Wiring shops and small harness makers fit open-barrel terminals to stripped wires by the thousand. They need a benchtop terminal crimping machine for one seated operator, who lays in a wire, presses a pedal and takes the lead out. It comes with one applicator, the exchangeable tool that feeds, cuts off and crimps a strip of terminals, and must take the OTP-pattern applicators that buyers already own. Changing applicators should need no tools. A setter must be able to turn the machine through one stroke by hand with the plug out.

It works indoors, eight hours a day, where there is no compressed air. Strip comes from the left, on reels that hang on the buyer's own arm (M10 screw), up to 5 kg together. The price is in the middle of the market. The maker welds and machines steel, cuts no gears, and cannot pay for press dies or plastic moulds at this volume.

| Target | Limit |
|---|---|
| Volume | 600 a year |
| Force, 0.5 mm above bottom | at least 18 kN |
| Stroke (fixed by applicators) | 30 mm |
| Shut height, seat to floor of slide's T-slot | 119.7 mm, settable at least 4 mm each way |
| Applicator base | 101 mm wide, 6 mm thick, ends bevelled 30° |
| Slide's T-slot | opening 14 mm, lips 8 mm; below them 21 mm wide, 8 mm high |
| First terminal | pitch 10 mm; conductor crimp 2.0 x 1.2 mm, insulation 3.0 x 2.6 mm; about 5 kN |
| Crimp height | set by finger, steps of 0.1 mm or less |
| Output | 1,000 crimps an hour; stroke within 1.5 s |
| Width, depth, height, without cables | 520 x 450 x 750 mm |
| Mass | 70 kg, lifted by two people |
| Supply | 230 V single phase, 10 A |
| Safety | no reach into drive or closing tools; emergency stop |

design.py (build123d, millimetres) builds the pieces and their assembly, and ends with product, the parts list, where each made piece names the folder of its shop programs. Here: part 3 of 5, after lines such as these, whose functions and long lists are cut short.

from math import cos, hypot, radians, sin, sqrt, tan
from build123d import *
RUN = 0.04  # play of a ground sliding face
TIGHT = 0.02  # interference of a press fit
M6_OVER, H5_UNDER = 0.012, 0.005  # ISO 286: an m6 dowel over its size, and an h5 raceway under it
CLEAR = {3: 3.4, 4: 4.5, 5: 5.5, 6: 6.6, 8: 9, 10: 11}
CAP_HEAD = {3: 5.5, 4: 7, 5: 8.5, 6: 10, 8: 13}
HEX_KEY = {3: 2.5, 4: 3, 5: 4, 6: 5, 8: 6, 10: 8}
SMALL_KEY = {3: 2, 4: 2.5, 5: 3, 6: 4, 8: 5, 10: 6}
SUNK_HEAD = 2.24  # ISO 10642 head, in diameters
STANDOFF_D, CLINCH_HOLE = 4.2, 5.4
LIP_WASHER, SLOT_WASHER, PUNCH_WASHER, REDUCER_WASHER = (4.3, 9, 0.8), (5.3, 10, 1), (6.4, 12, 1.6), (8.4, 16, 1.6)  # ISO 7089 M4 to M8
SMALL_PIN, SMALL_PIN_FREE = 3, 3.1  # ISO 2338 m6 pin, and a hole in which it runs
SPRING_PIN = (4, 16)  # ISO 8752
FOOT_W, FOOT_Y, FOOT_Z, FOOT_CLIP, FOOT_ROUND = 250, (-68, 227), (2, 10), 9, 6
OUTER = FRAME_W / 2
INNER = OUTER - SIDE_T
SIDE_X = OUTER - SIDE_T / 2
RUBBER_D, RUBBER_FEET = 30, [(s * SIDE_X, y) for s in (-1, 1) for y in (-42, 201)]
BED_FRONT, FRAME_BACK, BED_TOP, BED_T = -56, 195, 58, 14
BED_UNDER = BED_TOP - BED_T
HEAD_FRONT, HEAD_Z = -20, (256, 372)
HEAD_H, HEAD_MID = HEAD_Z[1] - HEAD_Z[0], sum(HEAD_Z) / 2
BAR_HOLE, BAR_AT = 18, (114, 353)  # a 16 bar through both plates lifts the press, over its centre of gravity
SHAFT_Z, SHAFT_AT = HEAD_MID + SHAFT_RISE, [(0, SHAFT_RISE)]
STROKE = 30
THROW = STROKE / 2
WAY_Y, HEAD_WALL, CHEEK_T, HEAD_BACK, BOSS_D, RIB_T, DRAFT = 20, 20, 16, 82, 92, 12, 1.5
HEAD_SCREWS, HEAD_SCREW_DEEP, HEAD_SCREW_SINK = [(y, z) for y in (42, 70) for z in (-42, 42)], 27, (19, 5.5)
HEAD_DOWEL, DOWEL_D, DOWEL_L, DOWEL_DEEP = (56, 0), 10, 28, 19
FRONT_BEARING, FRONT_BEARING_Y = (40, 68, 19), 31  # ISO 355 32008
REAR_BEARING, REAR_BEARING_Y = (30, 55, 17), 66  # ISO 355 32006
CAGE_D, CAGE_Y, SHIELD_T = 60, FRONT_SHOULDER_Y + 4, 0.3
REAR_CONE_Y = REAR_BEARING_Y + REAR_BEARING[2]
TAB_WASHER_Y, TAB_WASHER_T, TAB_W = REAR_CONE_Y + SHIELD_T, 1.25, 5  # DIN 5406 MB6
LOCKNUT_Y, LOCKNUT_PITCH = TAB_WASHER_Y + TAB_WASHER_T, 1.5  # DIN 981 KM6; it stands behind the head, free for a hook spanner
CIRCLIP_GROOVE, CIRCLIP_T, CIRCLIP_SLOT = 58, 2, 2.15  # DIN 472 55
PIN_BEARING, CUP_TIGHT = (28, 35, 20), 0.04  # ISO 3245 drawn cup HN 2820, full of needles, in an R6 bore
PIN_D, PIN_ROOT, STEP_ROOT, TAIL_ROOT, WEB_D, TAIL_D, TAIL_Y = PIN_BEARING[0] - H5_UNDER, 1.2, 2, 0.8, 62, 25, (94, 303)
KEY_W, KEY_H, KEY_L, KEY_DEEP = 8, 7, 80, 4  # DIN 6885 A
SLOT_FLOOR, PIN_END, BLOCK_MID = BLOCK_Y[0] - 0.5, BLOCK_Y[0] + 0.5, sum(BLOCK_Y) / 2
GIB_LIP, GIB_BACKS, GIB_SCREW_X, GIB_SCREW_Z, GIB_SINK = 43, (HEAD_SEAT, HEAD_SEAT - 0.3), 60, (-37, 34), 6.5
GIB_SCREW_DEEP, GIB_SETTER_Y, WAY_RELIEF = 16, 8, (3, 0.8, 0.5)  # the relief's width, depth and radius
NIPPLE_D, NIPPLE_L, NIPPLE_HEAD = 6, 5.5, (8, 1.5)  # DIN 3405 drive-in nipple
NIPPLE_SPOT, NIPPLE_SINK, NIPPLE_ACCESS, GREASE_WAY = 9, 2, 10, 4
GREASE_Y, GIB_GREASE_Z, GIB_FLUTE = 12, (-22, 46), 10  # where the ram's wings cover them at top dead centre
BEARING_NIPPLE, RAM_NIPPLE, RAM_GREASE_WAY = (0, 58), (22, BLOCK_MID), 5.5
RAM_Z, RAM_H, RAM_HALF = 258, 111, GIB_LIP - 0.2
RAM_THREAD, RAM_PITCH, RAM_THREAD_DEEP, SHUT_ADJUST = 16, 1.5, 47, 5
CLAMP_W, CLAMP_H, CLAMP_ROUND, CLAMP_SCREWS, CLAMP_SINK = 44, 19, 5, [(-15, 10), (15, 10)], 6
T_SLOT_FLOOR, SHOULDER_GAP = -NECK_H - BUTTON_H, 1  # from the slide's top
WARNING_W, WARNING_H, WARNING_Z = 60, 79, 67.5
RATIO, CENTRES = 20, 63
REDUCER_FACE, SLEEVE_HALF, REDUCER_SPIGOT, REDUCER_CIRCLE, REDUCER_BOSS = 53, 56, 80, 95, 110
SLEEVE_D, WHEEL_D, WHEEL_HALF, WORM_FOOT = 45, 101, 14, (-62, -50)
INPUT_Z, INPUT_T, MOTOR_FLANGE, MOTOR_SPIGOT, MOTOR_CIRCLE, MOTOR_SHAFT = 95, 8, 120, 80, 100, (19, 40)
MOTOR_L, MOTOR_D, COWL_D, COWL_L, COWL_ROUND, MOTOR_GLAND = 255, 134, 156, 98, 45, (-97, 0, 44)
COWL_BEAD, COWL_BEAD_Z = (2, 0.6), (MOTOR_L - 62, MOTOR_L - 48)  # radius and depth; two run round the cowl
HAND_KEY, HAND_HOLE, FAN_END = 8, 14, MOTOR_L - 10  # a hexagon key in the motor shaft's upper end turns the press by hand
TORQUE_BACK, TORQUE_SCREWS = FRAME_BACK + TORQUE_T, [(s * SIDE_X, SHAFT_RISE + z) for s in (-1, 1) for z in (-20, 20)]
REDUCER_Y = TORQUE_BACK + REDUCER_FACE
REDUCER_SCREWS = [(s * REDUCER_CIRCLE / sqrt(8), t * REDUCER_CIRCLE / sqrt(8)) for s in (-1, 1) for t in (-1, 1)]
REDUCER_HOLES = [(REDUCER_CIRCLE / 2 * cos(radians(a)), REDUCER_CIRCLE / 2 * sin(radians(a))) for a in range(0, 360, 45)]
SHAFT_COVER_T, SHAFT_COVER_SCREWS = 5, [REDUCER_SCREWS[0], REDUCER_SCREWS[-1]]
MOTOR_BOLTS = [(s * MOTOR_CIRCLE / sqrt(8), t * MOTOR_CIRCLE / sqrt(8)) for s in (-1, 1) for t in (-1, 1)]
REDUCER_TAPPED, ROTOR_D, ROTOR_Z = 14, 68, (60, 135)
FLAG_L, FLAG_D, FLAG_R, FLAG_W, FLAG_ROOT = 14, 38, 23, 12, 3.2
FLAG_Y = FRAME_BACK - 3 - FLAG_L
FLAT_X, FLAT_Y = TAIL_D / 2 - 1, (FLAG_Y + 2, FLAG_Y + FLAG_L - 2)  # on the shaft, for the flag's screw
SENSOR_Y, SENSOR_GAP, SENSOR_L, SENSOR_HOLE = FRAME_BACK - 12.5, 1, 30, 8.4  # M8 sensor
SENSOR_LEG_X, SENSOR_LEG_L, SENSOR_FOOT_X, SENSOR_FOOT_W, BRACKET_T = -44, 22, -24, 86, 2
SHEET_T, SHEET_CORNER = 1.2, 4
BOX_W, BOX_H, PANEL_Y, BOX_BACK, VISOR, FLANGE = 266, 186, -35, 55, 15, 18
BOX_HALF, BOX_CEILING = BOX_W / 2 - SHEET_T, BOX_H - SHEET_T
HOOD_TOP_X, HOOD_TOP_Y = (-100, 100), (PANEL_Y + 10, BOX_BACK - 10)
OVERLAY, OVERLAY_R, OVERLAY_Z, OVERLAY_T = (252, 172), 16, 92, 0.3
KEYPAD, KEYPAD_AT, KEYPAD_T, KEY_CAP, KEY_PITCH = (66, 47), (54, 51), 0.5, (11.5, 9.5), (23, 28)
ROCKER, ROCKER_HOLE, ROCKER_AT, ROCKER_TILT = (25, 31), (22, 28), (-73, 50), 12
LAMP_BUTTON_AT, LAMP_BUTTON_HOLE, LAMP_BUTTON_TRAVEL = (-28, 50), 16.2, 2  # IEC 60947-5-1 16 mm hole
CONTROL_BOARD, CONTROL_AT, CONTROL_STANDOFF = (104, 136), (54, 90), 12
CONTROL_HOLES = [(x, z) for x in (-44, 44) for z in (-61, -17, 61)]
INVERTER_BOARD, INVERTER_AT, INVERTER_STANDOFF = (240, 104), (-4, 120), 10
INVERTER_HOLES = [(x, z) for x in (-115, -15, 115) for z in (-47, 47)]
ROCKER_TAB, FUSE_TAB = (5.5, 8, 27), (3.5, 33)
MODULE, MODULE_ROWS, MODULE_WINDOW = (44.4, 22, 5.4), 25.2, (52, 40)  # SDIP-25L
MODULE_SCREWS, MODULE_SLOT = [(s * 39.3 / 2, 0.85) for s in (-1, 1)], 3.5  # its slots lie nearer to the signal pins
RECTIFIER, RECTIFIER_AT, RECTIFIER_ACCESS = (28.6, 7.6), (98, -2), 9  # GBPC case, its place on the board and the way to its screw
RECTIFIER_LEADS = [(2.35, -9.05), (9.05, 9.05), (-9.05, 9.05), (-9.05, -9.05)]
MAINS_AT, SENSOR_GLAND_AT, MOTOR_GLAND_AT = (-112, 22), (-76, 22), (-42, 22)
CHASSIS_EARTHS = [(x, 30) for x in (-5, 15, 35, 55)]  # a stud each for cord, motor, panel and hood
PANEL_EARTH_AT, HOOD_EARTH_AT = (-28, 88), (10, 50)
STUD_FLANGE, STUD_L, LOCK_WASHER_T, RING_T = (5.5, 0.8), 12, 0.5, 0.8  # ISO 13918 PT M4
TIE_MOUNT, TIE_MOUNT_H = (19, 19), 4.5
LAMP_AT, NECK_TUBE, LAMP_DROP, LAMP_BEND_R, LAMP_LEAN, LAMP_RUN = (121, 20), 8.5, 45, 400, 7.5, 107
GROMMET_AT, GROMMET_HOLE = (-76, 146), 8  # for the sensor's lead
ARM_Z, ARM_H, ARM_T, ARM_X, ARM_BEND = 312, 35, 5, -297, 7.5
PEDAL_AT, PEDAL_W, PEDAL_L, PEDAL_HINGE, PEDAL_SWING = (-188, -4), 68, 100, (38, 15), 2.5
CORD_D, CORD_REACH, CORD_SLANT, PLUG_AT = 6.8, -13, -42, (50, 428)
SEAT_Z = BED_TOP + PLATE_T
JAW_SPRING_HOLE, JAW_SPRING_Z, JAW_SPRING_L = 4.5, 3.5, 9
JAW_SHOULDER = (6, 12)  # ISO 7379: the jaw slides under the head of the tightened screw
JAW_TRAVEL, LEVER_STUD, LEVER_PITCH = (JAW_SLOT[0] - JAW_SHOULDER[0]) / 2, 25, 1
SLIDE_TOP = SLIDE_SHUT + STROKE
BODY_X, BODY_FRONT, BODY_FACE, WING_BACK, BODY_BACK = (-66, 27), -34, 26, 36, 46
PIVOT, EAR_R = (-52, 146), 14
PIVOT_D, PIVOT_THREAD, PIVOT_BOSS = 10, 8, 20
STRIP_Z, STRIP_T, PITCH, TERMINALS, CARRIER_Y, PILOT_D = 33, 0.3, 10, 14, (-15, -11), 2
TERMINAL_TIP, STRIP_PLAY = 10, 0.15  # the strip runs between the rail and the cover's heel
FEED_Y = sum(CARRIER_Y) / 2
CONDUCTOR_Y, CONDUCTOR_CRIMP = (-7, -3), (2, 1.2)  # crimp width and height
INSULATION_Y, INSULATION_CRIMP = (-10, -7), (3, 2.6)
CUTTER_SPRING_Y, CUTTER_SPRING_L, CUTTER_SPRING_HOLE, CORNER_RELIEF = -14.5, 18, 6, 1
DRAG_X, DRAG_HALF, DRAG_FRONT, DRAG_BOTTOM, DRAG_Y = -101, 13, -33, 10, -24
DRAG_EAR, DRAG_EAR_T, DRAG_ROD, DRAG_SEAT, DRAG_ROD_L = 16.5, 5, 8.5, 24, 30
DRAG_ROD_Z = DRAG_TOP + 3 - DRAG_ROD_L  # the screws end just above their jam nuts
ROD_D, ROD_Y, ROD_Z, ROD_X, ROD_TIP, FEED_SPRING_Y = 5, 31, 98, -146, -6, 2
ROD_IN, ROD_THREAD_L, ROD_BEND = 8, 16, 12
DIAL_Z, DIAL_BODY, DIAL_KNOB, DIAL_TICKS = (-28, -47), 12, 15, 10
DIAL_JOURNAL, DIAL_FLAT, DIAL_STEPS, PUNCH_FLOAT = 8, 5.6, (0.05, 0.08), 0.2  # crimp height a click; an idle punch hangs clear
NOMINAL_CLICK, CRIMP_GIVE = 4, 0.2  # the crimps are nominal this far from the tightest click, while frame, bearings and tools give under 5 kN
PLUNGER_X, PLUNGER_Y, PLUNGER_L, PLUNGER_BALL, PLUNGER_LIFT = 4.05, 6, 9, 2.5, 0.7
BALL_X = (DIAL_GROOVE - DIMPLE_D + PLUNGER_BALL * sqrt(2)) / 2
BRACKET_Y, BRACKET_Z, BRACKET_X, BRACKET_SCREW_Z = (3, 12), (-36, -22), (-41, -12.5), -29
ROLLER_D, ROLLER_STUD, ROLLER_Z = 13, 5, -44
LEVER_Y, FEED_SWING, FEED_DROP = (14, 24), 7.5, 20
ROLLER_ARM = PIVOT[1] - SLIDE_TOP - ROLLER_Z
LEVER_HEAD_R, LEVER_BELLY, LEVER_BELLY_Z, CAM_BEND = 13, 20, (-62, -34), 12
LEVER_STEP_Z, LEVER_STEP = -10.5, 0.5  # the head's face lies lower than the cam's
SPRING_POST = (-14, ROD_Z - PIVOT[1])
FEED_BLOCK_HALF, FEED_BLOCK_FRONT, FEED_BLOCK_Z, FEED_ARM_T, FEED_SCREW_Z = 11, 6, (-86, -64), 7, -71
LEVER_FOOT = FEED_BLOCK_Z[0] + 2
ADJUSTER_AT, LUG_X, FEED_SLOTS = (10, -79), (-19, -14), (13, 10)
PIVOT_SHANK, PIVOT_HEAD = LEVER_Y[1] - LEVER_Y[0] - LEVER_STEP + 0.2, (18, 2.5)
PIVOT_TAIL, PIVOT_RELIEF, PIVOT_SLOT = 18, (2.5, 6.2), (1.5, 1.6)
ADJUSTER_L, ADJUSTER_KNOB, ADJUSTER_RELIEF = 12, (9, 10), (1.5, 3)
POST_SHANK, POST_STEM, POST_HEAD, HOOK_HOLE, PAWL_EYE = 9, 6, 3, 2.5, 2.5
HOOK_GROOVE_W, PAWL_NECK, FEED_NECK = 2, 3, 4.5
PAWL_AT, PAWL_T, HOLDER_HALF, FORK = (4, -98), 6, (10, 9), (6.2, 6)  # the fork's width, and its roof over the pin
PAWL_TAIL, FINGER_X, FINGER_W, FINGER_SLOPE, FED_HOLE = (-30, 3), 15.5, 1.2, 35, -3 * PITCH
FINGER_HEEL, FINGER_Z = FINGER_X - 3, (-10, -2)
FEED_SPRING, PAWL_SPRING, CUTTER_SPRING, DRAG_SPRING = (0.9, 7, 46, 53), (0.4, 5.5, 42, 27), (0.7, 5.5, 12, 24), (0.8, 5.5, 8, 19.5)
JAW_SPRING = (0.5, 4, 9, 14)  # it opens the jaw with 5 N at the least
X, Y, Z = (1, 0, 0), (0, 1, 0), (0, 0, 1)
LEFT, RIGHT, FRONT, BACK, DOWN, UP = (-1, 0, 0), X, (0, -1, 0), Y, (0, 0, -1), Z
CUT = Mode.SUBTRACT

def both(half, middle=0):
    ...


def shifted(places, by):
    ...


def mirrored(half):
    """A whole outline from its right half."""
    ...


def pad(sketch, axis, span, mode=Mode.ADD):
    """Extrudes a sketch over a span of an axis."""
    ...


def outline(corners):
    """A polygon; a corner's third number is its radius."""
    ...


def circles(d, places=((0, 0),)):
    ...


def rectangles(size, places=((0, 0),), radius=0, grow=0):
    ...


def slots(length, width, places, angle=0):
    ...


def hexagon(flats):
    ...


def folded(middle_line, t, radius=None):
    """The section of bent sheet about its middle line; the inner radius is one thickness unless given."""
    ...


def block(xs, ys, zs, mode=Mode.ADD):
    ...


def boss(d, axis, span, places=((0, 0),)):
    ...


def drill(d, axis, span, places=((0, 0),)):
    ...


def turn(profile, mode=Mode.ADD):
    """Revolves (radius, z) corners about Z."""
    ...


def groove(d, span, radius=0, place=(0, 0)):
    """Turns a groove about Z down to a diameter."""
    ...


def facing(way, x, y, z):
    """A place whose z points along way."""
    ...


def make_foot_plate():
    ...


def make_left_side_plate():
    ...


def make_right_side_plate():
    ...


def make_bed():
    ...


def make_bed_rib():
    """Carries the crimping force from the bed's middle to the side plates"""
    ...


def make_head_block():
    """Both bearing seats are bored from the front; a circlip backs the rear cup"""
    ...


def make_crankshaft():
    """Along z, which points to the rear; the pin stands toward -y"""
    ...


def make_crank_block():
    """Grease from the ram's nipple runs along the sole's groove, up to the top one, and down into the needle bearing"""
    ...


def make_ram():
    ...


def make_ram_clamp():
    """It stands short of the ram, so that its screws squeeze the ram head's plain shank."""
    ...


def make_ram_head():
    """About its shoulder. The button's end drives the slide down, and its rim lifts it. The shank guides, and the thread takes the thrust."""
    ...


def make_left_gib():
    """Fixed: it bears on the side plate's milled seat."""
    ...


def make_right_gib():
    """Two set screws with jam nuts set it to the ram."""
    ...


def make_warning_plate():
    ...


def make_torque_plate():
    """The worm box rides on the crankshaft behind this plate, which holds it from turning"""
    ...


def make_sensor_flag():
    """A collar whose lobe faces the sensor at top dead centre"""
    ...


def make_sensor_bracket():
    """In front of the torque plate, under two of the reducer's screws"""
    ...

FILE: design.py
# ---- Applicator: feed
def make_feed_lever():
    """The roller bears on the window's right flank: a ramp that feeds, then a dwell while the tools are closed."""
    play, wide, swing, foot, crown = 0.5, ROLLER_D + 1, radians(FEED_SWING), LEVER_FOOT, LEVER_HEAD_R - 1.5
    path = [(0, SHUT_ADJUST + 0.5 - ROLLER_ARM), (0, -ROLLER_ARM - 2),
            *[(r * sin(swing), -r * cos(swing)) for r in (ROLLER_ARM + FEED_DROP, ROLLER_ARM + STROKE + 1.5)]]
    with BuildPart() as lever:
        pad(outline([(-crown, LEVER_HEAD_R, crown), (LUG_X[0], SPRING_POST[1], 10), (LUG_X[0], foot), (FEED_BLOCK_HALF, foot),
                     (FEED_BLOCK_HALF, LEVER_BELLY_Z[0] - 6, 6.5), (LEVER_BELLY, LEVER_BELLY_Z[0], 4), (LEVER_BELLY, LEVER_BELLY_Z[1], 10),
                     (crown, LEVER_HEAD_R, crown)]), Y, LEVER_Y)
        block(LUG_X, (FEED_BLOCK_FRONT, LEVER_Y[0]), (foot, foot + 10))
        with BuildSketch(Plane.XZ.offset(-LEVER_Y[1])):
            with BuildLine(mode=Mode.PRIVATE) as cam:
                FilletPolyline(shifted(path, (-play, 0)), radius=CAM_BEND)
            SlotArc(cam.wire(), wide)
            add(slots(path[0][1] - path[-1][1] + wide, wide, [(-1.5, (path[0][1] + path[-1][1]) / 2)], 90))  # the window's free side
            add(slots(path[-1][0] + 1 + wide, wide, [(path[-1][0] / 2 - 1, path[-1][1])]))
        extrude(amount=LEVER_Y[1] - LEVER_Y[0], dir=FRONT, mode=CUT)
        block(both(LEVER_BELLY), (LEVER_Y[0], LEVER_Y[0] + LEVER_STEP), (LEVER_STEP_Z, LEVER_HEAD_R), CUT)
        drill(PIVOT_D, Y, LEVER_Y)
        drill(ROD_D, Y, LEVER_Y, [SPRING_POST])
        drill(5, Y, LEVER_Y, [(0, FEED_SCREW_Z)])
        drill(4, X, LUG_X, [ADJUSTER_AT])
    return lever.part


def make_lever_pivot():
    """A shoulder screw; its shoulder seats on the ear at z = 0."""
    shank, thread, rim = (PIVOT_D - RUN) / 2, PIVOT_THREAD / 2, PIVOT_HEAD[0] / 2
    head, top = PIVOT_SHANK, PIVOT_SHANK + PIVOT_HEAD[1]
    with BuildPart() as pivot:
        turn([(0, -PIVOT_TAIL), (thread - 0.8, -PIVOT_TAIL), (thread, 0.8 - PIVOT_TAIL), (thread, 0), (shank, 0), (shank, head), (rim, head),
              (rim, top - 0.5), (rim - 0.5, top), (0, top)])
        groove(PIVOT_RELIEF[1], (-PIVOT_RELIEF[0], 0))
        block(both(PIVOT_SLOT[0] / 2), both(thread), (-PIVOT_TAIL, PIVOT_SLOT[1] - PIVOT_TAIL), CUT)  # for a screwdriver
    return pivot.part


def make_spring_post():
    """Pressed into the lever up to its shoulder at z = 0; two grooves take the springs' hooks."""
    hook = LEVER_Y[0] - FEED_Y
    with BuildPart() as post:
        boss(ROD_D + TIGHT, Z, (-POST_SHANK, 0))
        boss(POST_STEM, Z, (0, hook + POST_HEAD))
        chamfer([post.edges().sort_by(Axis.Z)[k] for k in (0, -1)], 0.4)
        for neck, z in ((PAWL_NECK, hook), (FEED_NECK, LEVER_Y[0] - FEED_SPRING_Y)):
            groove(neck, both(HOOK_GROOVE_W / 2, z))
    return post.part


def make_feed_block():
    """A lip under the lever's foot keeps it level while it is set"""
    (low, top), nose, lip = FEED_BLOCK_Z, FEED_Y - HOLDER_HALF[1], sum(LEVER_Y) / 2
    with BuildPart() as angle:
        pad(outline([(nose, low), (lip, low), (lip, LEVER_FOOT), (LEVER_Y[0], LEVER_FOOT), (LEVER_Y[0], top), (FEED_BLOCK_FRONT, top),
                     (FEED_BLOCK_FRONT, low + FEED_ARM_T), (nose, low + FEED_ARM_T)]), X, both(FEED_BLOCK_HALF))
        pad(slots(FEED_SLOTS[0], CLEAR[5], [(0, FEED_SCREW_Z)]), Y, (FEED_BLOCK_FRONT, LEVER_Y[0]), CUT)
        pad(slots(FEED_SLOTS[1], CLEAR[5], [(0, FEED_Y)], 90), Z, (low, low + FEED_ARM_T), CUT)
    return angle.part


def make_feed_adjuster():
    """A knurled M4 screw; its tip at z = 0 sets where the terminal stops."""
    r, top = ADJUSTER_KNOB[0] / 2, ADJUSTER_L + ADJUSTER_KNOB[1]
    with BuildPart() as screw:
        turn([(0, 0), (1.5, 0), (2, 0.5), (2, ADJUSTER_L), (r - 0.5, ADJUSTER_L), (r, ADJUSTER_L + 0.5), (r, top - 0.5), (r - 0.5, top), (0, top)])
        groove(ADJUSTER_RELIEF[1], (ADJUSTER_L - ADJUSTER_RELIEF[0], ADJUSTER_L))
    return screw.part


def make_pawl_holder():
    top, low = FEED_BLOCK_Z[0], PAWL_AT[1] - 4
    with BuildPart() as holder:
        block(both(HOLDER_HALF[0]), both(HOLDER_HALF[1], FEED_Y), (low, top))
        block(both(HOLDER_HALF[0]), both(FORK[0] / 2, FEED_Y), (low, PAWL_AT[1] + FORK[1]), CUT)
        drill(5, Z, (PAWL_AT[1], top), [(0, FEED_Y)])
        drill(SMALL_PIN - TIGHT, Y, both(HOLDER_HALF[1], FEED_Y), [PAWL_AT])
    return holder.part


def make_pawl():
    """About its pin; the spring lifts the tail, and the finger sits against a step under the nose."""
    (tail, top), nose = PAWL_TAIL, FINGER_X + 5
    with BuildPart() as pawl:
        pad(outline([(tail - 2.5, top), (tail - 2.5, top - 2), (-6, -3.5), (FINGER_HEEL, -3.5), (FINGER_HEEL, FINGER_Z[1]), (nose, FINGER_Z[1]),
                     (nose, top)]), Y, both(PAWL_T / 2))
        drill(SMALL_PIN_FREE, Y, both(PAWL_T))
        drill(CLEAR[3], Z, both(top), [(FINGER_X, 0)])
        drill(PAWL_EYE, Z, both(top), [(tail, 0)])
    return pawl.part


def make_feed_finger():
    """About the pawl's pin. Its upright face pushes in a pilot hole, and its sloping back rides out of it."""
    hole, strip = FED_HOLE - PIVOT[0] - PAWL_AT[0], STRIP_Z + STRIP_T - PIVOT[1] - PAWL_AT[1]
    chord, slope = sqrt(PILOT_D**2 - FINGER_W**2) / 2, tan(radians(FINGER_SLOPE))
    face, rim, heel, root = hole + chord - 0.1, hole - chord, FINGER_HEEL, FINGER_Z[0]
    with BuildPart() as finger:
        block((heel, face), both(PAWL_T / 2), FINGER_Z)
        pad(outline([(heel, root), (heel, strip + (rim - heel) * slope), (face, strip - (face - rim) * slope), (face, root)]), Y, both(FINGER_W / 2))
        drill(3, Z, (root + 1, FINGER_Z[1]), [(FINGER_X, 0)])
    return finger.part


def make_spring_rod():
    """Bent bar; its M5 end goes into the body, whose face is x = 0."""
    reach = ROD_X - BODY_X[0]
    with BuildPart() as rod:
        with BuildLine():
            FilletPolyline((ROD_IN, 0), (reach, 0), (reach, ROD_TIP - ROD_Y), radius=ROD_BEND)
        with BuildSketch(Plane.YZ.offset(ROD_IN)):
            Circle(ROD_D / 2)
        sweep()
        drill(HOOK_HOLE, Z, both(ROD_D), [(reach, FEED_SPRING_Y - ROD_Y)])  # for the feed spring's hook
    return rod.part


def coil_spring(sizes, length):
    """The coils are drawn as a tube"""
    wire, outer = sizes[:2]
    with BuildPart() as spring:
        boss(outer, Z, (0, length))
        drill(outer - 2 * wire, Z, (0, length))
    return spring.part


def hooked_spring(sizes, ends):
    """An extension spring over its fitted length, to the wire's middle at each end; its open hooks are drawn as rings"""
    wire, loop, length = sizes[0], sizes[1] - sizes[0], (ends[1] - ends[0]).length
    with BuildPart() as spring:
        with Locations((0, 0, loop - wire / 2)):
            add(coil_spring(sizes, length - 2 * loop + wire))
        for centre, coil in ((loop / 2, loop), (length - loop / 2, length - loop)):
            pad(circles(loop + wire, [(0, centre)]) - circles(loop - wire, [(0, centre)]), Y, both(wire / 2))
            block(both(wire / 4, loop / 2), both(wire / 2), (centre, coil))
        block(both(loop), both(loop), (0, length), Mode.INTERSECT)
    return spring.part


# The extension springs' ends, from the applicator's seat: in the rod's hole, behind the post's grooves, and under the pawl's tail
HOOK_POST = Vector(PIVOT[0] + SPRING_POST[0], FEED_Y, ROD_Z)
FEED_SPRING_ENDS = [Vector(x, FEED_SPRING_Y, ROD_Z) for x in (ROD_X - 0.45, HOOK_POST.X + (FEED_NECK + FEED_SPRING[0]) / 2)]
PAWL_PIN = Vector(PIVOT[0] + PAWL_AT[0], FEED_Y, PIVOT[1] + PAWL_AT[1])
PAWL_HOOK = PAWL_PIN + Vector(PAWL_TAIL[0] - 1.9, 0, PAWL_TAIL[1] - 2.1)
PAWL_PULL = (HOOK_POST - PAWL_HOOK).normalized()
PAWL_SPRING_ENDS = PAWL_HOOK - PAWL_PULL * 0.45, HOOK_POST + PAWL_PULL * (PAWL_NECK + PAWL_SPRING[0]) / 2


def make_feed_spring():
    return hooked_spring(FEED_SPRING, FEED_SPRING_ENDS)


def make_pawl_spring():
    return hooked_spring(PAWL_SPRING, PAWL_SPRING_ENDS)


def make_cutter_spring():
    return coil_spring(CUTTER_SPRING, CUTTER_SPRING_L)


def make_drag_spring():
    return coil_spring(DRAG_SPRING, DRAG_SEAT - DRAG_ROD_Z)


def make_jaw_spring():
    return coil_spring(JAW_SPRING, JAW_SPRING_L)


def make_terminal_strip():
    """Open-barrel socket terminals on their carrier; the first lies on the anvils, and bare carrier leaves to the right."""
    places, scrap = [-k * PITCH for k in range(TERMINALS)], 3
    with BuildPart() as terminal:
        block(both(0.7), (CARRIER_Y[1], 0), (0, STRIP_T))
        for span, (width, height) in ((INSULATION_Y, INSULATION_CRIMP), (CONDUCTOR_Y, CONDUCTOR_CRIMP)):
            side, mid = width / 2 - RUN - STRIP_T / 2, STRIP_T / 2
            pad(folded([(-side, height + 0.8), (-side, mid), (side, mid), (side, height + 0.8)], STRIP_T), Y, (span[0] + 0.4, span[1] - 0.4))
        block(both(1.2), (0, TERMINAL_TIP), (0, 2.4))
        block(both(1.2 - STRIP_T), (0, TERMINAL_TIP), (STRIP_T, 2.4 - STRIP_T), CUT)
    with BuildPart() as strip:
        block((places[-1] - PITCH / 2, (scrap + 0.3) * PITCH), CARRIER_Y, (0, STRIP_T))
        drill(PILOT_D, Z, (0, STRIP_T), [(k * PITCH, FEED_Y) for k in range(1 - TERMINALS, scrap + 1)])
        with Locations(*[(x, 0) for x in places]):
            add(terminal.part)
    return strip.part

# ---- Bought units
def make_reducer_case():
    """Worm box 063, about the middle of its hollow shaft (along y), with the IEC 80 B14 input on top."""
    worm = [(CENTRES, 0)]
    with BuildPart() as case:
        pad(rectangles((130, 130), radius=26), Y, both(33))
        boss(REDUCER_BOSS, Y, both(REDUCER_FACE))
        boss(REDUCER_SPIGOT - RUN, Y, both(SLEEVE_HALF))
        pad(rectangles((68, 68), worm, 16), Z, both(64))
        for z in (-50, 50):  # feet
            block((-72, -60), both(51.5), both(14, z))
        for z in range(-60, 61, 15):  # cooling ribs
            pad(rectangles((60, 76), [(CENTRES + 9, 0)], 16), Z, both(1.5, z))
        boss(62, Z, (-72, INPUT_Z), worm)
        boss(MOTOR_FLANGE, Z, (INPUT_Z - INPUT_T, INPUT_Z), worm)
        drill(MOTOR_SPIGOT, Z, (INPUT_Z - 3.5, INPUT_Z), worm)
        drill(CLEAR[6], Z, (INPUT_Z - INPUT_T, INPUT_Z), shifted(MOTOR_BOLTS, worm[0]))
        drill(30.1, Z, (WORM_FOOT[0], INPUT_Z), worm)
        drill(36.1, Z, (WORM_FOOT[0] - RUN, WORM_FOOT[1] + RUN), worm)
        drill(SLEEVE_D + 0.1, Y, both(SLEEVE_HALF))
        drill(WHEEL_D + 3, Y, both(WHEEL_HALF + 0.05))
        for side in (-1, 1):
            drill(8, Y, (side * REDUCER_FACE, side * (REDUCER_FACE - REDUCER_TAPPED)), REDUCER_HOLES)
    return case.part


def make_reducer_wheel():
    with BuildPart() as wheel:
        boss(SLEEVE_D, Y, both(SLEEVE_HALF))
        boss(WHEEL_D, Y, both(WHEEL_HALF))
        drill(TAIL_D, Y, both(SLEEVE_HALF))
        block(both(KEY_W / 2), both(SLEEVE_HALF), (0, TAIL_D / 2 + 3.3), CUT)
    return wheel.part


def make_reducer_worm():
    bore, (foot, collar) = (INPUT_Z - MOTOR_SHAFT[1] - 1, INPUT_Z), WORM_FOOT
    with BuildPart() as worm:
        turn([(0, foot), (18, foot), (18, collar), (12, collar), (12, 42), (15, 42), (15, INPUT_Z - 4), (0, INPUT_Z - 4)])
        drill(MOTOR_SHAFT[0], Z, bore)
        block((0, MOTOR_SHAFT[0] / 2 + 2.8), both(3), bore, CUT)
    return worm.part


def make_shaft_cover():
    """The worm box's cap over the free end of its hollow shaft; the box's face is z = 0."""
    rim, spigot, step = REDUCER_BOSS / 2, REDUCER_SPIGOT / 2 + 0.1, SLEEVE_HALF - REDUCER_FACE + 0.2
    with BuildPart() as cover:
        turn([(spigot, 0), (rim, 0), (rim, SHAFT_COVER_T), (36, SHAFT_COVER_T), (35, 16, 4), (0, 16), (0, 14), (33, 14, 2), (34, step), (spigot, step)])
        drill(CLEAR[8], Z, (0, SHAFT_COVER_T), [(x, -z) for x, z in SHAFT_COVER_SCREWS])
    return cover.part


def make_motor_case():
    """IEC 80 B14, standing on its flange: finned frame, terminal box, and fan cowl with grille."""
    cowl, skirt, flange, spigot, frame = COWL_D / 2, MOTOR_L - COWL_L, MOTOR_FLANGE / 2, (MOTOR_SPIGOT - RUN) / 2, MOTOR_D / 2
    box_x, _, gland_z = MOTOR_GLAND
    with BuildPart() as case:
        turn([(0, 0), (30, 0), (30, -3), (spigot, -3), (spigot, 0), (flange, 0), (flange, 14), (frame + 4, 20), (frame + 4, 30), (frame, 30), (frame, skirt + 10),
              (cowl - 1, skirt + 10), (cowl - 1, skirt), (cowl, skirt), (cowl, MOTOR_L, COWL_ROUND), (0, MOTOR_L)])
        with Locations(*[(0, 0, z) for z in COWL_BEAD_Z]):
            Torus(cowl + COWL_BEAD[0] - COWL_BEAD[1], COWL_BEAD[0], mode=CUT)
        with Locations((0, 0, (skirt + 40) / 2)), PolarLocations(frame + 4, 28):
            Box(11, 2.5, skirt - 20)
        pad(rectangles((76, 76), [(0, gland_z + 58)], 8), X, (box_x - 14, 6 - frame))
        pad(rectangles((80, 80), [(0, gland_z + 58)], 10), X, (box_x - 22, box_x - 14))
        boss(20, Z, (gland_z, gland_z + 20), [(box_x, 0)])
        drill(6, Z, (0, 12), MOTOR_BOLTS)
        drill(20.1, Z, (0, FAN_END + 1))
        drill(HAND_HOLE, Z, (FAN_END, MOTOR_L))
        drill(ROTOR_D + 0.6, Z, (ROTOR_Z[0] - RUN, ROTOR_Z[1] + RUN))
        grille = [(x, y) for x in range(-35, 36, 10) for y in range(-35, 36, 10) if HAND_HOLE < hypot(x, y) < 37]
        pad(rectangles((7.5, 7.5), grille), Z, (MOTOR_L - 8, MOTOR_L), CUT)
    return case.part


def make_motor_shaft():
    d, length = MOTOR_SHAFT
    with BuildPart() as shaft:
        turn([(0, -length), (d / 2 - 1, -length), (d / 2, 1 - length), (d / 2, 0), (10, 0), (10, ROTOR_Z[0]), (ROTOR_D / 2, ROTOR_Z[0]),
              (ROTOR_D / 2, ROTOR_Z[1]), (10, ROTOR_Z[1]), (10, FAN_END), (0, FAN_END)])
        pad(hexagon(HAND_KEY), Z, (FAN_END - 12, FAN_END), CUT)
        pad(slots(32, 6, [(0, -length / 2 - 1)], 90), X, (0, d / 2 + 2.5))
    return shaft.part


def bearing_ring(size, outer):
    """Cone with its rollers, or cup, of a tapered roller bearing; the cone's back face is z = 0."""
    bore, outside, width = size[0] / 2, size[1] / 2, size[2]
    wide, narrow = outside - 2, outside - 6
    with BuildPart() as ring:
        if outer:
            turn([(wide + RUN, 4), (outside, 4), (outside, width), (narrow + RUN, width)])
        else:
            turn([(bore, 0), (bore + 7, 0), (wide, 4), (narrow, width), (bore, width)])
    return ring.part


def make_locknut():
    """KM6."""
    with BuildPart() as nut:
        turn([(15, 0), (19, 0), (22.5, 2), (22.5, 7), (15, 7)])
        with PolarLocations(22.5, 4):
            Box(4, 5, 14, mode=CUT)
    return nut.part


def make_tab_washer():
    """MB6. Its inner tab stands toward -y, where one of the outer tabs is bent into a slot of the nut."""
    bore, rim, tip, lean, tabs, t = REAR_BEARING[0] / 2 + RUN, 19, 24.5, radians(25), 13, TAB_WASHER_T
    rise, wide = (tip - rim) * tan(lean), both(TAB_W / 2 - 0.1)
    with BuildPart() as tab:
        pad(outline([(1 - rim, 0), (-rim, 0), (-tip, rise), (-tip, rise + t), (-rim, t), (1 - rim, t)]), X, wide)
    with BuildPart() as washer:
        add(ring(2 * bore, 2 * rim, t))
        block(both(TAB_W / 2), (-bore - 1, -TAIL_D / 2 - RUN), (0, t))
        pad(outline([(1 - rim, 0), (-20.6 - t, 0, 2), (-20.6 - t, 5), (-20.6, 5), (-20.6, t, 0.75), (1 - rim, t)]), X, wide)
        with Locations(*[Rot(Z=360 * k / tabs) for k in range(1, tabs)]):
            add(tab.part)
    return washer.part


def make_shaft_key():
    with BuildPart() as key:
        pad(slots(KEY_L, KEY_W, [(0, 0)], 90), Z, (0, KEY_H))
    return key.part


def make_grease_nipple():
    """Its serrated shank is driven in until the head seats at z = 0."""
    grip, (head, high) = NIPPLE_D / 2 + TIGHT, NIPPLE_HEAD
    with BuildPart() as nipple:
        turn([(1, -NIPPLE_L), (grip - 0.3, -NIPPLE_L), (grip, 1 - NIPPLE_L), (grip, 0), (head / 2, 0), (head / 2, high), (2.8, high), (1, 0)])
    return nipple.part


def make_pin_bearing():
    """About its middle, with its grease hole up; cup and needles are drawn as one ring"""
    bore, outside, width = PIN_BEARING
    with BuildPart() as bearing:
        boss(outside, Y, both(width / 2))
        chamfer(bearing.edges().filter_by(GeomType.CIRCLE), 0.8)
        drill(bore + RUN, Y, both(width / 2))
        drill(3, Z, (0, outside))
    return bearing.part


def make_rubber_foot():
    with BuildPart() as foot:
        turn([(0, 0), (RUBBER_D / 2, 0), (0.42 * RUBBER_D, -FOOT_Z[0]), (0, -FOOT_Z[0])])
    return foot.part


def make_earth_stud():
    """Its flange is welded to the sheet at z = 0."""
    with BuildPart() as stud:
        boss(STUD_FLANGE[0], Z, (0, STUD_FLANGE[1]))
        boss(4, Z, (0, STUD_L))
    return stud.part


def make_circlip():
    """A spiral ring, which has no lugs to touch the bearing's cage; its turns are drawn as one"""
    with BuildPart() as clip:
        boss(CIRCLIP_GROOVE, Z, (0, CIRCLIP_T))
        drill(CIRCLIP_GROOVE - 10, Z, (0, CIRCLIP_T))
        block(both(3), (0, CIRCLIP_GROOVE), (0, CIRCLIP_T), CUT)
    return clip.part


def bearing_shield(size):
    """A Nilos ring: the cone clamps it at z = 0, and its rim runs on the cup's face."""
    bore, rim = size[0] / 2 + RUN, size[1] / 2 - 0.6
    with BuildPart() as shield:
        turn([(bore, -SHIELD_T), (rim, -SHIELD_T), (rim, 4 - RUN), (rim - SHIELD_T, 4 - RUN), (rim - SHIELD_T, 0), (bore, 0)])
    return shield.part


def make_proximity_sensor():
    with BuildPart() as sensor:
        turn([(0, 0), (4, 0), (4, SENSOR_L), (2.5, SENSOR_L), (2.5, SENSOR_L + 1), (0, SENSOR_L + 1)])
    return sensor.part


def make_roller_stud():
    with BuildPart() as stud:
        turn([(0, -13), (2.5, -13), (2.5, 0), (5, 0), (5, 0.5), (3.5, 0.5), (3.5, 9), (5, 9), (5, 10), (0, 10)])
    return stud.part


def make_cam_roller():
    with BuildPart() as roller:
        turn([(3.53, 0.55), (ROLLER_D / 2, 0.55), (ROLLER_D / 2, 9.5), (5.1, 9.5), (5.1, 8.95), (3.53, 8.95)])
    return roller.part


def make_spring_plunger():
    """Its mouth is z = 0."""
    with BuildPart() as plunger:
        boss(4, Z, (0, PLUNGER_L))
        drill(PLUNGER_BALL + RUN, Z, (0, BALL_X - PLUNGER_X + PLUNGER_BALL / 2 + PLUNGER_LIFT))
        block(both(0.3), both(2), (PLUNGER_L - 0.8, PLUNGER_L), CUT)
    return plunger.part


def make_plunger_ball():
    with BuildPart() as ball:
        Sphere(PLUNGER_BALL / 2)
    return ball.part


def make_clamping_lever():
    """The tip of its M6 stud is z = 0; the handle turns all round under the strip."""
    hub = LEVER_STUD
    with BuildPart() as lever:
        turn([(0, 0), (2.4, 0), (3, 0.6), (3, hub), (4, hub), (4, hub + 2), (5.25, hub + 2), (5.25, hub + 18.5, 1.5), (0, hub + 18.5)])
        pad(outline([(0, hub + 8), (17, hub + 17), (22, hub + 17, 1.5), (22, hub + 23, 1.5), (17, hub + 22.5), (0, hub + 16)]), Y, both(3.5))
    return lever.part


def make_cable_tie():
    with BuildPart() as tie:
        boss(ROD_D + 2, Z, both(1.25))
        block((ROD_D / 2 + 0.2, 7), both(2.2), both(2.2))
        pad(outline([(6, -2), (20, 20), (18, 21.5), (5, 1)]), Y, both(0.5))  # the tail
        drill(ROD_D, Z, both(3))
    return tie.part


def make_grommet():
    """The sheet's underside is z = 0."""
    bore, neck, lip = 2, GROMMET_HOLE / 2, 5.5
    with BuildPart() as grommet:
        turn([(bore, -2), (lip, -2, 1), (lip, 0), (neck, 0), (neck, SHEET_T), (lip, SHEET_T), (lip, SHEET_T + 2, 1), (bore, SHEET_T + 2)])
    return grommet.part


def make_blanking_plug():
    """Keeps fingers out of the lifting bar's hole; its ribbed shank is drawn plain"""
    grip = BAR_HOLE / 2 + TIGHT
    with BuildPart() as plug:
        turn([(0, 0), (grip - 1.5, 0), (grip - 1.5, -9), (grip - 0.6, -9), (grip, -7), (grip, 0), (grip + 2, 0), (grip + 2, 1.5, 1), (0, 1.5)])
    return plug.part


def make_tie_mount():
    """The cable runs along x, and its tie passes under the bridge."""
    with BuildPart() as mount:
        pad(rectangles(TIE_MOUNT, radius=1.5), Z, (0, 1.5))
        pad(rectangles((9, 5)), Z, (1.5, TIE_MOUNT_H))
        block(both(2), both(3), (1.5, 3.3), CUT)
    return mount.part


def make_rocker_housing():
    """Two-pole snap-in switch; the panel's face is z = 0."""
    grip = -SHEET_T - OVERLAY_T
    with BuildPart() as housing:
        pad(rectangles(ROCKER, radius=1.5), Z, (0, 2))
        pad(rectangles(ROCKER_HOLE, grow=-0.1), Z, (-18, 0))
        pad(outline(mirrored([(ROCKER_HOLE[1] / 2 - 0.1, -8), (ROCKER_HOLE[1] / 2 + 0.5, grip)])), X, both(4))  # barbs
        pad(rectangles((6.3, 0.8), [(x, y) for x in both(ROCKER_TAB[0]) for y in both(ROCKER_TAB[1])]), Z, (-ROCKER_TAB[2], -18))
        block(both(9.05), both(12.5), (-8, 2), CUT)
        boss(2, X, both(9.05))
    return housing.part


def make_rocker():
    with BuildPart() as rocker:
        pad(outline([(-11, -4), (11, -2), (11, 7.5, 1), (0, 3.6, 20), (-11, 2.8, 1)]), X, both(9))
        drill(2.1, X, both(9))
    return rocker.part


def make_button_housing():
    """16 mm latching push button; the panel's face is z = 0."""
    with BuildPart() as housing:
        turn([(0, -22), (7, -22), (7, -12), (8, -12), (8, 0), (9, 0), (9, 4, 1), (6.55, 4), (6.55, -LAMP_BUTTON_TRAVEL - 3), (0, -LAMP_BUTTON_TRAVEL - 3)])
        pad(rectangles((2.8, 0.5), [(0, -3), (0, 3)]), Z, (-28, -22))
    return housing.part


def make_button_cap():
    with BuildPart() as cap:
        turn([(0, -3), (6.5, -3), (6.5, 6, 1.5), (0, 6.6)])
    return cap.part


def make_key_switch():
    """12 mm tactile switch with its cap, standing on the board."""
    with BuildPart() as key:
        pad(rectangles((12, 12)), Z, (0, 3.5))
        boss(6, Z, (3.5, 8))
        pad(rectangles(KEY_CAP, radius=1), Z, (8, CONTROL_STANDOFF + 2))
    return key.part


def make_power_module():
    """Its cooling face is z = 0; the two rows of leads reach the board."""
    with BuildPart() as module:
        pad(rectangles(MODULE[:2], radius=1), Z, (0, MODULE[2]))
        pad(rectangles((MODULE[0] - 3, MODULE_ROWS)), Z, (3, 3.6))
        pad(rectangles((MODULE[0] - 3, 0.6), [(0, y) for y in both(MODULE_ROWS / 2)]), Z, (3, INVERTER_STANDOFF))
        pad(slots(MODULE[0] - 2 * MODULE_SCREWS[1][0] + MODULE_SLOT, MODULE_SLOT, [(x, MODULE_SCREWS[1][1]) for x in both(MODULE[0] / 2)]), Z, (0, MODULE[2]), CUT)
    return module.part


def make_bridge_rectifier():
    """Its cooling face is z = 0; four wire leads reach the board."""
    side, high = RECTIFIER
    with BuildPart() as rectifier:
        pad(rectangles((side, side), radius=3), Z, (0, high))
        boss(1, Z, (high, INVERTER_STANDOFF - SHEET_T), RECTIFIER_LEADS)
        drill(5.2, Z, (0, high))
    return rectifier.part


def make_fuse_holder():
    with BuildPart() as holder:
        turn([(0, -26), (5, -26), (5, -10), (6, -10), (6, 0), (7.5, 0), (7.5, 3), (6, 3), (6, 10, 1), (0, 10)])
        pad(rectangles((4.8, 0.5), [(0, y) for y in both(FUSE_TAB[0])]), Z, (-FUSE_TAB[1], -26))
    return holder.part


def make_pedal_socket():
    with BuildPart() as socket:
        turn([(0, -10), (6, -10), (6, 0), (7.5, 0), (7.5, 2), (6, 2), (6, 8), (0, 8)])
    return socket.part


def make_pedal_plug():
    with BuildPart() as plug:
        turn([(0, 8), (6, 8), (6, 2.5), (7.5, 2.5), (7.5, 11), (5.8, 11), (5.8, 24), (4, 32), (0, 32)])
    return plug.part


def make_mains_plug():
    """Lies on its side; the cord leaves at x = 0."""
    with BuildPart() as plug:
        pad(outline([(0, -5), (18, -6), (28, -17, 6), (44, -17), (44, 17), (28, 17, 6), (18, 6), (0, 5)]), Z, (0, 22))
        pad(rectangles((1.5, 6.3), [(-7, 7), (7, 7), (0, 16)]), X, (44, 62))
    return plug.part


def cable_clip(cable, screw, reach):
    """A P-clip; its screw is the z axis, and the cable runs along y."""
    eye, half = [(reach, cable / 2 + 1)], screw / 2 + 3
    with BuildPart() as clip:
        block((half, reach), both(half), (0, 2))
        boss(cable + 2, Y, both(half), eye)
        drill(cable, Y, both(half), eye)
        drill(CLEAR[screw], Z, (0, 2))
    return clip.part


LAMP_WAY = Vector(sin(radians(LAMP_LEAN)), 0, -cos(radians(LAMP_LEAN)))
LAMP_KNEE = Vector(0, 0, -LAMP_DROP - LAMP_BEND_R * tan(radians(LAMP_LEAN / 2)))
LAMP_END = LAMP_KNEE + LAMP_WAY * (LAMP_RUN + LAMP_BEND_R * tan(radians(LAMP_LEAN / 2)))


def make_lamp_neck():
    """A gooseneck that hangs from its M8 x 1 stem."""
    with BuildPart() as neck:
        with BuildLine():
            FilletPolyline((0, 0, 0), LAMP_KNEE, LAMP_END, radius=LAMP_BEND_R)
        with BuildSketch():
            Circle(NECK_TUBE / 2)
        sweep()
        turn([(0, -16), (5, -16), (5.5, -15), (5.5, 0), (4, 0), (4, 8), (0, 8)])
    return neck.part


def make_lamp_head():
    with BuildPart() as head:
        turn([(0, 0), (9, 0, 2), (11.5, 20), (16.5, 22, 3), (18.5, 62), (17, 63), (16, 58), (0, 58)])
    return head.part


def make_pedal_base():
    half = PEDAL_W / 2 - 1.6
    with BuildPart() as base:
        pad(rectangles((2 * half, PEDAL_L - 8), radius=5), Z, (0, 10))
        block(both(half), both(6, PEDAL_HINGE[0]), (10, 21))
        boss(3, X, both(PEDAL_W / 2), [PEDAL_HINGE])
        boss(8, Y, (PEDAL_HINGE[0], PEDAL_L / 2 + 6), [(0, PEDAL_HINGE[1])])
    return base.part


def make_pedal_treadle():
    with BuildPart() as treadle:
        for wall, mode in ((0, Mode.ADD), (1.5, CUT)):
            end = PEDAL_L / 2 - wall
            with BuildPart(mode=mode) as shell:
                with BuildSketch(Plane.YZ):
                    with BuildLine():
                        crown = ThreePointArc((-end, 22 - wall), (0, 30 - wall), (end, 30 - wall))
                        Polyline(crown @ 1, (end, 2 - wall), (-end, 4.2 - wall), crown @ 0)
                    make_face()
                extrude(amount=PEDAL_W / 2 - wall, both=True)
                fillet(shell.edges().filter_by_position(Axis.Z, 8, 40), 4 - wall)
        drill(3.1, X, both(PEDAL_W), [PEDAL_HINGE])
        pad(slots(40, 11, [(0, 1)], 90), Y, (PEDAL_HINGE[0], PEDAL_L), CUT)
    return treadle.part


# ---- Standard parts
def shank(d, length, top=0):
    tip = min(0.12 * d, 0.6)
    return [(0, -length), (d / 2 - tip, -length), (d / 2, tip - length), (d / 2, top)]


def cap_screw(d, length):
    """ISO 4762."""
    head = CAP_HEAD[d] / 2
    with BuildPart() as screw:
        turn([*shank(d, length), (head, 0), (head, 0.9 * d), (head - 0.1 * d, d), (0, d)])
        pad(hexagon(HEX_KEY[d]), Z, (0.45 * d, d), CUT)
    return screw.part


def button_screw(d, length):
    """ISO 7380."""
    head = (0.95 if d < 6 else 0.875) * d
    with BuildPart() as screw:
        turn([*shank(d, length), (head, 0), (head, 0.08 * d), (head - 0.2 * d, 0.4 * d, 0.5 * d), (0.39 * d, 0.55 * d), (0, 0.55 * d)])
        pad(hexagon(SMALL_KEY[d]), Z, (0.2 * d, d), CUT)
    return screw.part


def sunk_screw(d, length):
    """ISO 10642."""
    with BuildPart() as screw:
        turn([*shank(d, length, (1 - SUNK_HEAD) * d / 2), (SUNK_HEAD * d / 2, 0), (0, 0)])
        pad(hexagon(SMALL_KEY[d]), Z, (-0.44 * d, 0), CUT)
    return screw.part


def pan_screw(length):
    """ISO 7045 M3."""
    with BuildPart() as screw:
        turn([*shank(3, length), (2.8, 0), (2.8, 2.4, 1.3), (0, 2.4)])
        for size in ((2.8, 0.6), (0.6, 2.8)):
            pad(rectangles(size), Z, (1, 2.4), CUT)
    return screw.part


def set_screw(d, length):
    """ISO 4026."""
    with BuildPart() as screw:
        turn([*shank(d, length), (0, 0)])
        pad(hexagon(d / 2), Z, (-d / 2, 0), CUT)
    return screw.part


def hex_bolt(d, length, flats, high):
    """ISO 4017."""
    with BuildPart() as bolt:
        turn([*shank(d, length), (0, 0)])
        pad(hexagon(flats), Z, (0, high))
    return bolt.part


def hex_nut(d, flats, high):
    with BuildPart() as nut:
        pad(hexagon(flats), Z, (0, high))
        drill(d, Z, (0, high))
    return nut.part


def ring(bore, outside, high):
    with BuildPart() as part:
        boss(outside, Z, (0, high))
        drill(bore, Z, (0, high))
    return part.part


def pin(d, length, lead=0.1):
    with BuildPart() as part:
        boss(d, Z, (0, length))
        if lead:
            chamfer(part.edges().filter_by(GeomType.CIRCLE), lead * d)
    return part.part


def pull_dowel():
    """ISO 8735; a screw in its M6 thread draws it out of a blind hole."""
    with BuildPart() as dowel:
        add(pin(DOWEL_D + M6_OVER, DOWEL_L))
        drill(6, Z, (0, 10))
    return dowel.part


def spring_pin():
    """ISO 8752, as it sits in its hole."""
    d, length = SPRING_PIN
    with BuildPart() as part:
        add(ring(0.6 * d, d + RUN, length))
        block(both(0.15), (0, d), (0, length), CUT)
    return part.part


def shoulder_screw():
    """ISO 7379; its shoulder seats at z = 0."""
    r, length = JAW_SHOULDER[0] / 2, JAW_SHOULDER[1]
    with BuildPart() as screw:
        turn([*shank(5, 9.5), (r, 0), (r, length), (5, length), (5, length + 4.5), (0, length + 4.5)])
        pad(hexagon(3), Z, (length + 2, length + 4.5), CUT)
    return screw.part


def clinch_nut():
    with BuildPart() as nut:
        turn([(2, -0.9), (CLINCH_HOLE / 2, -0.9), (CLINCH_HOLE / 2, 0), (3.95, 0), (3.95, 2), (2, 2)])
    return nut.part


def gland(d, flats, high, cable):
    with BuildPart() as part:
        turn([(0, -8), (d / 2, -8), (d / 2, 5.5), (0.56 * flats, 5.5), (0.56 * flats, high, 4), (0, high)])
        pad(hexagon(flats), Z, (0, 3.5))
        drill(cable, Z, (-8, high))
    return part.part


if __name__ == "__main__":
    head, crank, ram, box, arm = Pos(Z=HEAD_MID), Pos(Z=SHAFT_Z), Pos(Z=RAM_Z), Pos(Z=HEAD_Z[1]), Pos(Z=ARM_Z)
    reducer = crank * Pos(Y=REDUCER_Y)
    motor = reducer * Pos(CENTRES, 0, INPUT_Z)
    panel, wall = box * facing(FRONT, 0, PANEL_Y, 0), box * facing(FRONT, 0, BOX_BACK, 0)
    fascia = panel * Pos(Z=OVERLAY_T)
    lamp, pedal = box * Pos(*LAMP_AT), Pos(*PEDAL_AT)
    seat = Pos(Z=SEAT_Z)
    slide, lever, drag = seat * Pos(Z=SLIDE_TOP), seat * Pos(PIVOT[0], 0, PIVOT[1]), seat * Pos(X=DRAG_X)
    punches, roller = slide * Pos(Z=-PUNCH_FLOAT), slide * facing(BACK, PIVOT[0], BRACKET_Y[1], ROLLER_Z)
    dials = [slide * facing(FRONT, 0, 0, z) * Rot(Z=-360 * NOMINAL_CLICK / DIAL_TICKS) for z in DIAL_Z]
    mains_plug = Pos(*PLUG_AT) * Rot(Z=-90)
    earths = [*[wall * Pos(x, z, SHEET_T) for x, z in CHASSIS_EARTHS], panel * facing(DOWN, *PANEL_EARTH_AT, -SHEET_T),
              box * facing(LEFT, BOX_HALF, *HOOD_EARTH_AT)]
    cover_seats = [reducer * facing(BACK, x, REDUCER_FACE + SHAFT_COVER_T, z) for x, z in SHAFT_COVER_SCREWS]
    cord_clip = cover_seats[0] * Rot(Z=CORD_SLANT)
    tie_mounts = [head * facing(RIGHT, -INNER, 158, 26) * Rot(Z=-55), box * Pos(-35, 0, SHEET_T), wall * Pos(-48, 52, SHEET_T),
                  box * Pos(35, 20, SHEET_T), box * Pos(MOTOR_GLAND_AT[0], 165, SHEET_T) * Rot(Z=90)]
    sides, pad_z = (-1, 1), STRIP_Z + STRIP_T
    nipples = [*[head * facing((s, 0, 0), s * (back - NIPPLE_SINK), GREASE_Y, z) for s, back in zip(sides, GIB_BACKS) for z in GIB_GREASE_Z],
               crank * facing(DOWN, *BEARING_NIPPLE, NIPPLE_SINK - BOSS_D / 2), ram * facing(DOWN, *RAM_NIPPLE, NIPPLE_SINK)]
    control_posts, inverter_posts = shifted(CONTROL_HOLES, CONTROL_AT), shifted(INVERTER_HOLES, INVERTER_AT)
    hood_top = [(x, y) for y in HOOD_TOP_Y for x in HOOD_TOP_X]

    def behind(place, out=0):
        return box * facing(BACK, place[0], BOX_BACK + out, place[1])

    def along(ends):
        return seat * Location(Plane(ends[0], z_dir=ends[1] - ends[0]))

    def each(piece, places):
        return [place * piece for place in places]

    assembly = Compound(children=[
        Pos() * make_foot_plate(),  # Foot plate-1
        *each(make_rubber_foot(), [Pos(x, y, FOOT_Z[0]) for x, y in RUBBER_FEET]),  # Rubber foot
        Pos(X=-SIDE_X) * make_left_side_plate(),  # Left side plate-1
        Pos(X=SIDE_X) * make_right_side_plate(),  # Right side plate-1
        Pos(Z=BED_UNDER) * make_bed(),  # Bed-1
        Pos(Z=BED_UNDER) * make_bed_rib(),  # Bed rib-1

        head * make_head_block(),  # Head block-1
        *each(button_screw(10, 25), [head * facing((s, 0, 0), s * (OUTER - HEAD_SCREW_SINK[1]), y, z) for s in sides for y, z in HEAD_SCREWS]),  # Head screw
        *each(pull_dowel(), [head * facing((-s, 0, 0), s * OUTER, *HEAD_DOWEL) for s in sides]),  # Head dowel
        crank * facing(BACK, 0, FRONT_BEARING_Y, 0) * bearing_ring(FRONT_BEARING, True),  # Front bearing cup-1
        crank * facing(BACK, 0, FRONT_BEARING_Y, 0) * bearing_ring(FRONT_BEARING, False),  # Front bearing cone-1
        crank * facing(FRONT, 0, REAR_CONE_Y, 0) * bearing_ring(REAR_BEARING, True),  # Rear bearing cup-1
        crank * facing(FRONT, 0, REAR_CONE_Y, 0) * bearing_ring(REAR_BEARING, False),  # Rear bearing cone-1
        crank * facing(BACK, 0, FRONT_BEARING_Y, 0) * bearing_shield(FRONT_BEARING),  # Bearing shield-1
        crank * facing(FRONT, 0, REAR_CONE_Y, 0) * bearing_shield(REAR_BEARING),  # Rear bearing shield-1
        crank * facing(FRONT, 0, REAR_BEARING_Y, 0) * make_circlip(),  # Circlip-1
        crank * facing(BACK, 0, 0, 0) * make_crankshaft(),  # Crankshaft-1
        crank * facing(BACK, 0, TAB_WASHER_Y, 0) * make_tab_washer(),  # Tab washer-1
        crank * facing(BACK, 0, LOCKNUT_Y, 0) * make_locknut(),  # Locknut-1
        reducer * Pos(Z=TAIL_D / 2 - KEY_DEEP) * make_shaft_key(),  # Shaft key-1
        crank * Pos(Z=THROW) * make_crank_block(),  # Crank block-1
        crank * Pos(0, BLOCK_MID, THROW) * make_pin_bearing(),  # Needle bearing-1
        ram * make_ram(),  # Ram-1
        ram * make_ram_clamp(),  # Ram clamp-1
        *each(cap_screw(6, 25), [ram * facing(FRONT, x, HEAD_FRONT + CLAMP_SINK, z) for x, z in CLAMP_SCREWS]),  # Ram clamp screw
        slide * Pos(Z=SHOULDER_GAP) * make_ram_head(),  # Ram head-1
        ram * facing(FRONT, 0, HEAD_FRONT, WARNING_Z) * make_warning_plate(),  # Warning plate-1
        head * make_left_gib(),  # Left gib-1
        head * make_right_gib(),  # Right gib-1
        *each(cap_screw(6, 45), [head * facing(FRONT, s * GIB_SCREW_X, HEAD_FRONT + GIB_SINK, z) for s in sides for z in GIB_SCREW_Z]),  # Gib screw
        *each(set_screw(6, 16), [head * facing(RIGHT, GIB_BACKS[1] + 16, GIB_SETTER_Y, z) for z in GIB_SCREW_Z]),  # Gib set screw
        *each(hex_nut(6, 10, 3), [head * facing(RIGHT, OUTER, GIB_SETTER_Y, z) for z in GIB_SCREW_Z]),  # Gib jam nut
        *each(make_grease_nipple(), nipples),  # Grease nipple

        reducer * make_reducer_case(),  # Reducer case-1
        reducer * make_reducer_wheel(),  # Reducer wheel-1
        reducer * Pos(X=CENTRES) * make_reducer_worm(),  # Reducer worm-1
        head * Pos(Y=FRAME_BACK) * make_torque_plate(),  # Torque plate-1
        *each(hex_bolt(6, 16, 10, 4), [head * facing(BACK, x, TORQUE_BACK, z) for x, z in TORQUE_SCREWS]),  # Torque plate screw
        *each(ring(*REDUCER_WASHER), [crank * facing(FRONT, x, FRAME_BACK, z) for x, z in REDUCER_SCREWS if x > 0]),  # Reducer washer
        *each(cap_screw(8, 20), [crank * facing(FRONT, x, FRAME_BACK - (REDUCER_WASHER[2] if x > 0 else BRACKET_T), z) for x, z in REDUCER_SCREWS]),  # Reducer screw
        reducer * facing(BACK, 0, REDUCER_FACE, 0) * make_shaft_cover(),  # Shaft cover-1
        *each(cap_screw(8, 16), [cord_clip * Pos(Z=2), cover_seats[1]]),  # Shaft cover screw
        motor * make_motor_case(),  # Motor case-1
        motor * make_motor_shaft(),  # Motor shaft-1
        *each(hex_bolt(6, 16, 10, 4), [motor * facing(DOWN, x, y, -INPUT_T) for x, y in MOTOR_BOLTS]),  # Motor bolt
        crank * facing(BACK, 0, FLAG_Y, 0) * make_sensor_flag(),  # Sensor flag-1
        crank * facing(RIGHT, FLAT_X + 8, FLAG_Y + FLAG_L / 2, 0) * set_screw(5, 8),  # Flag set screw-1
        crank * Pos(Y=FRAME_BACK) * make_sensor_bracket(),  # Sensor bracket-1
        crank * facing(LEFT, -FLAG_R - SENSOR_GAP, SENSOR_Y, 0) * make_proximity_sensor(),  # Proximity sensor-1
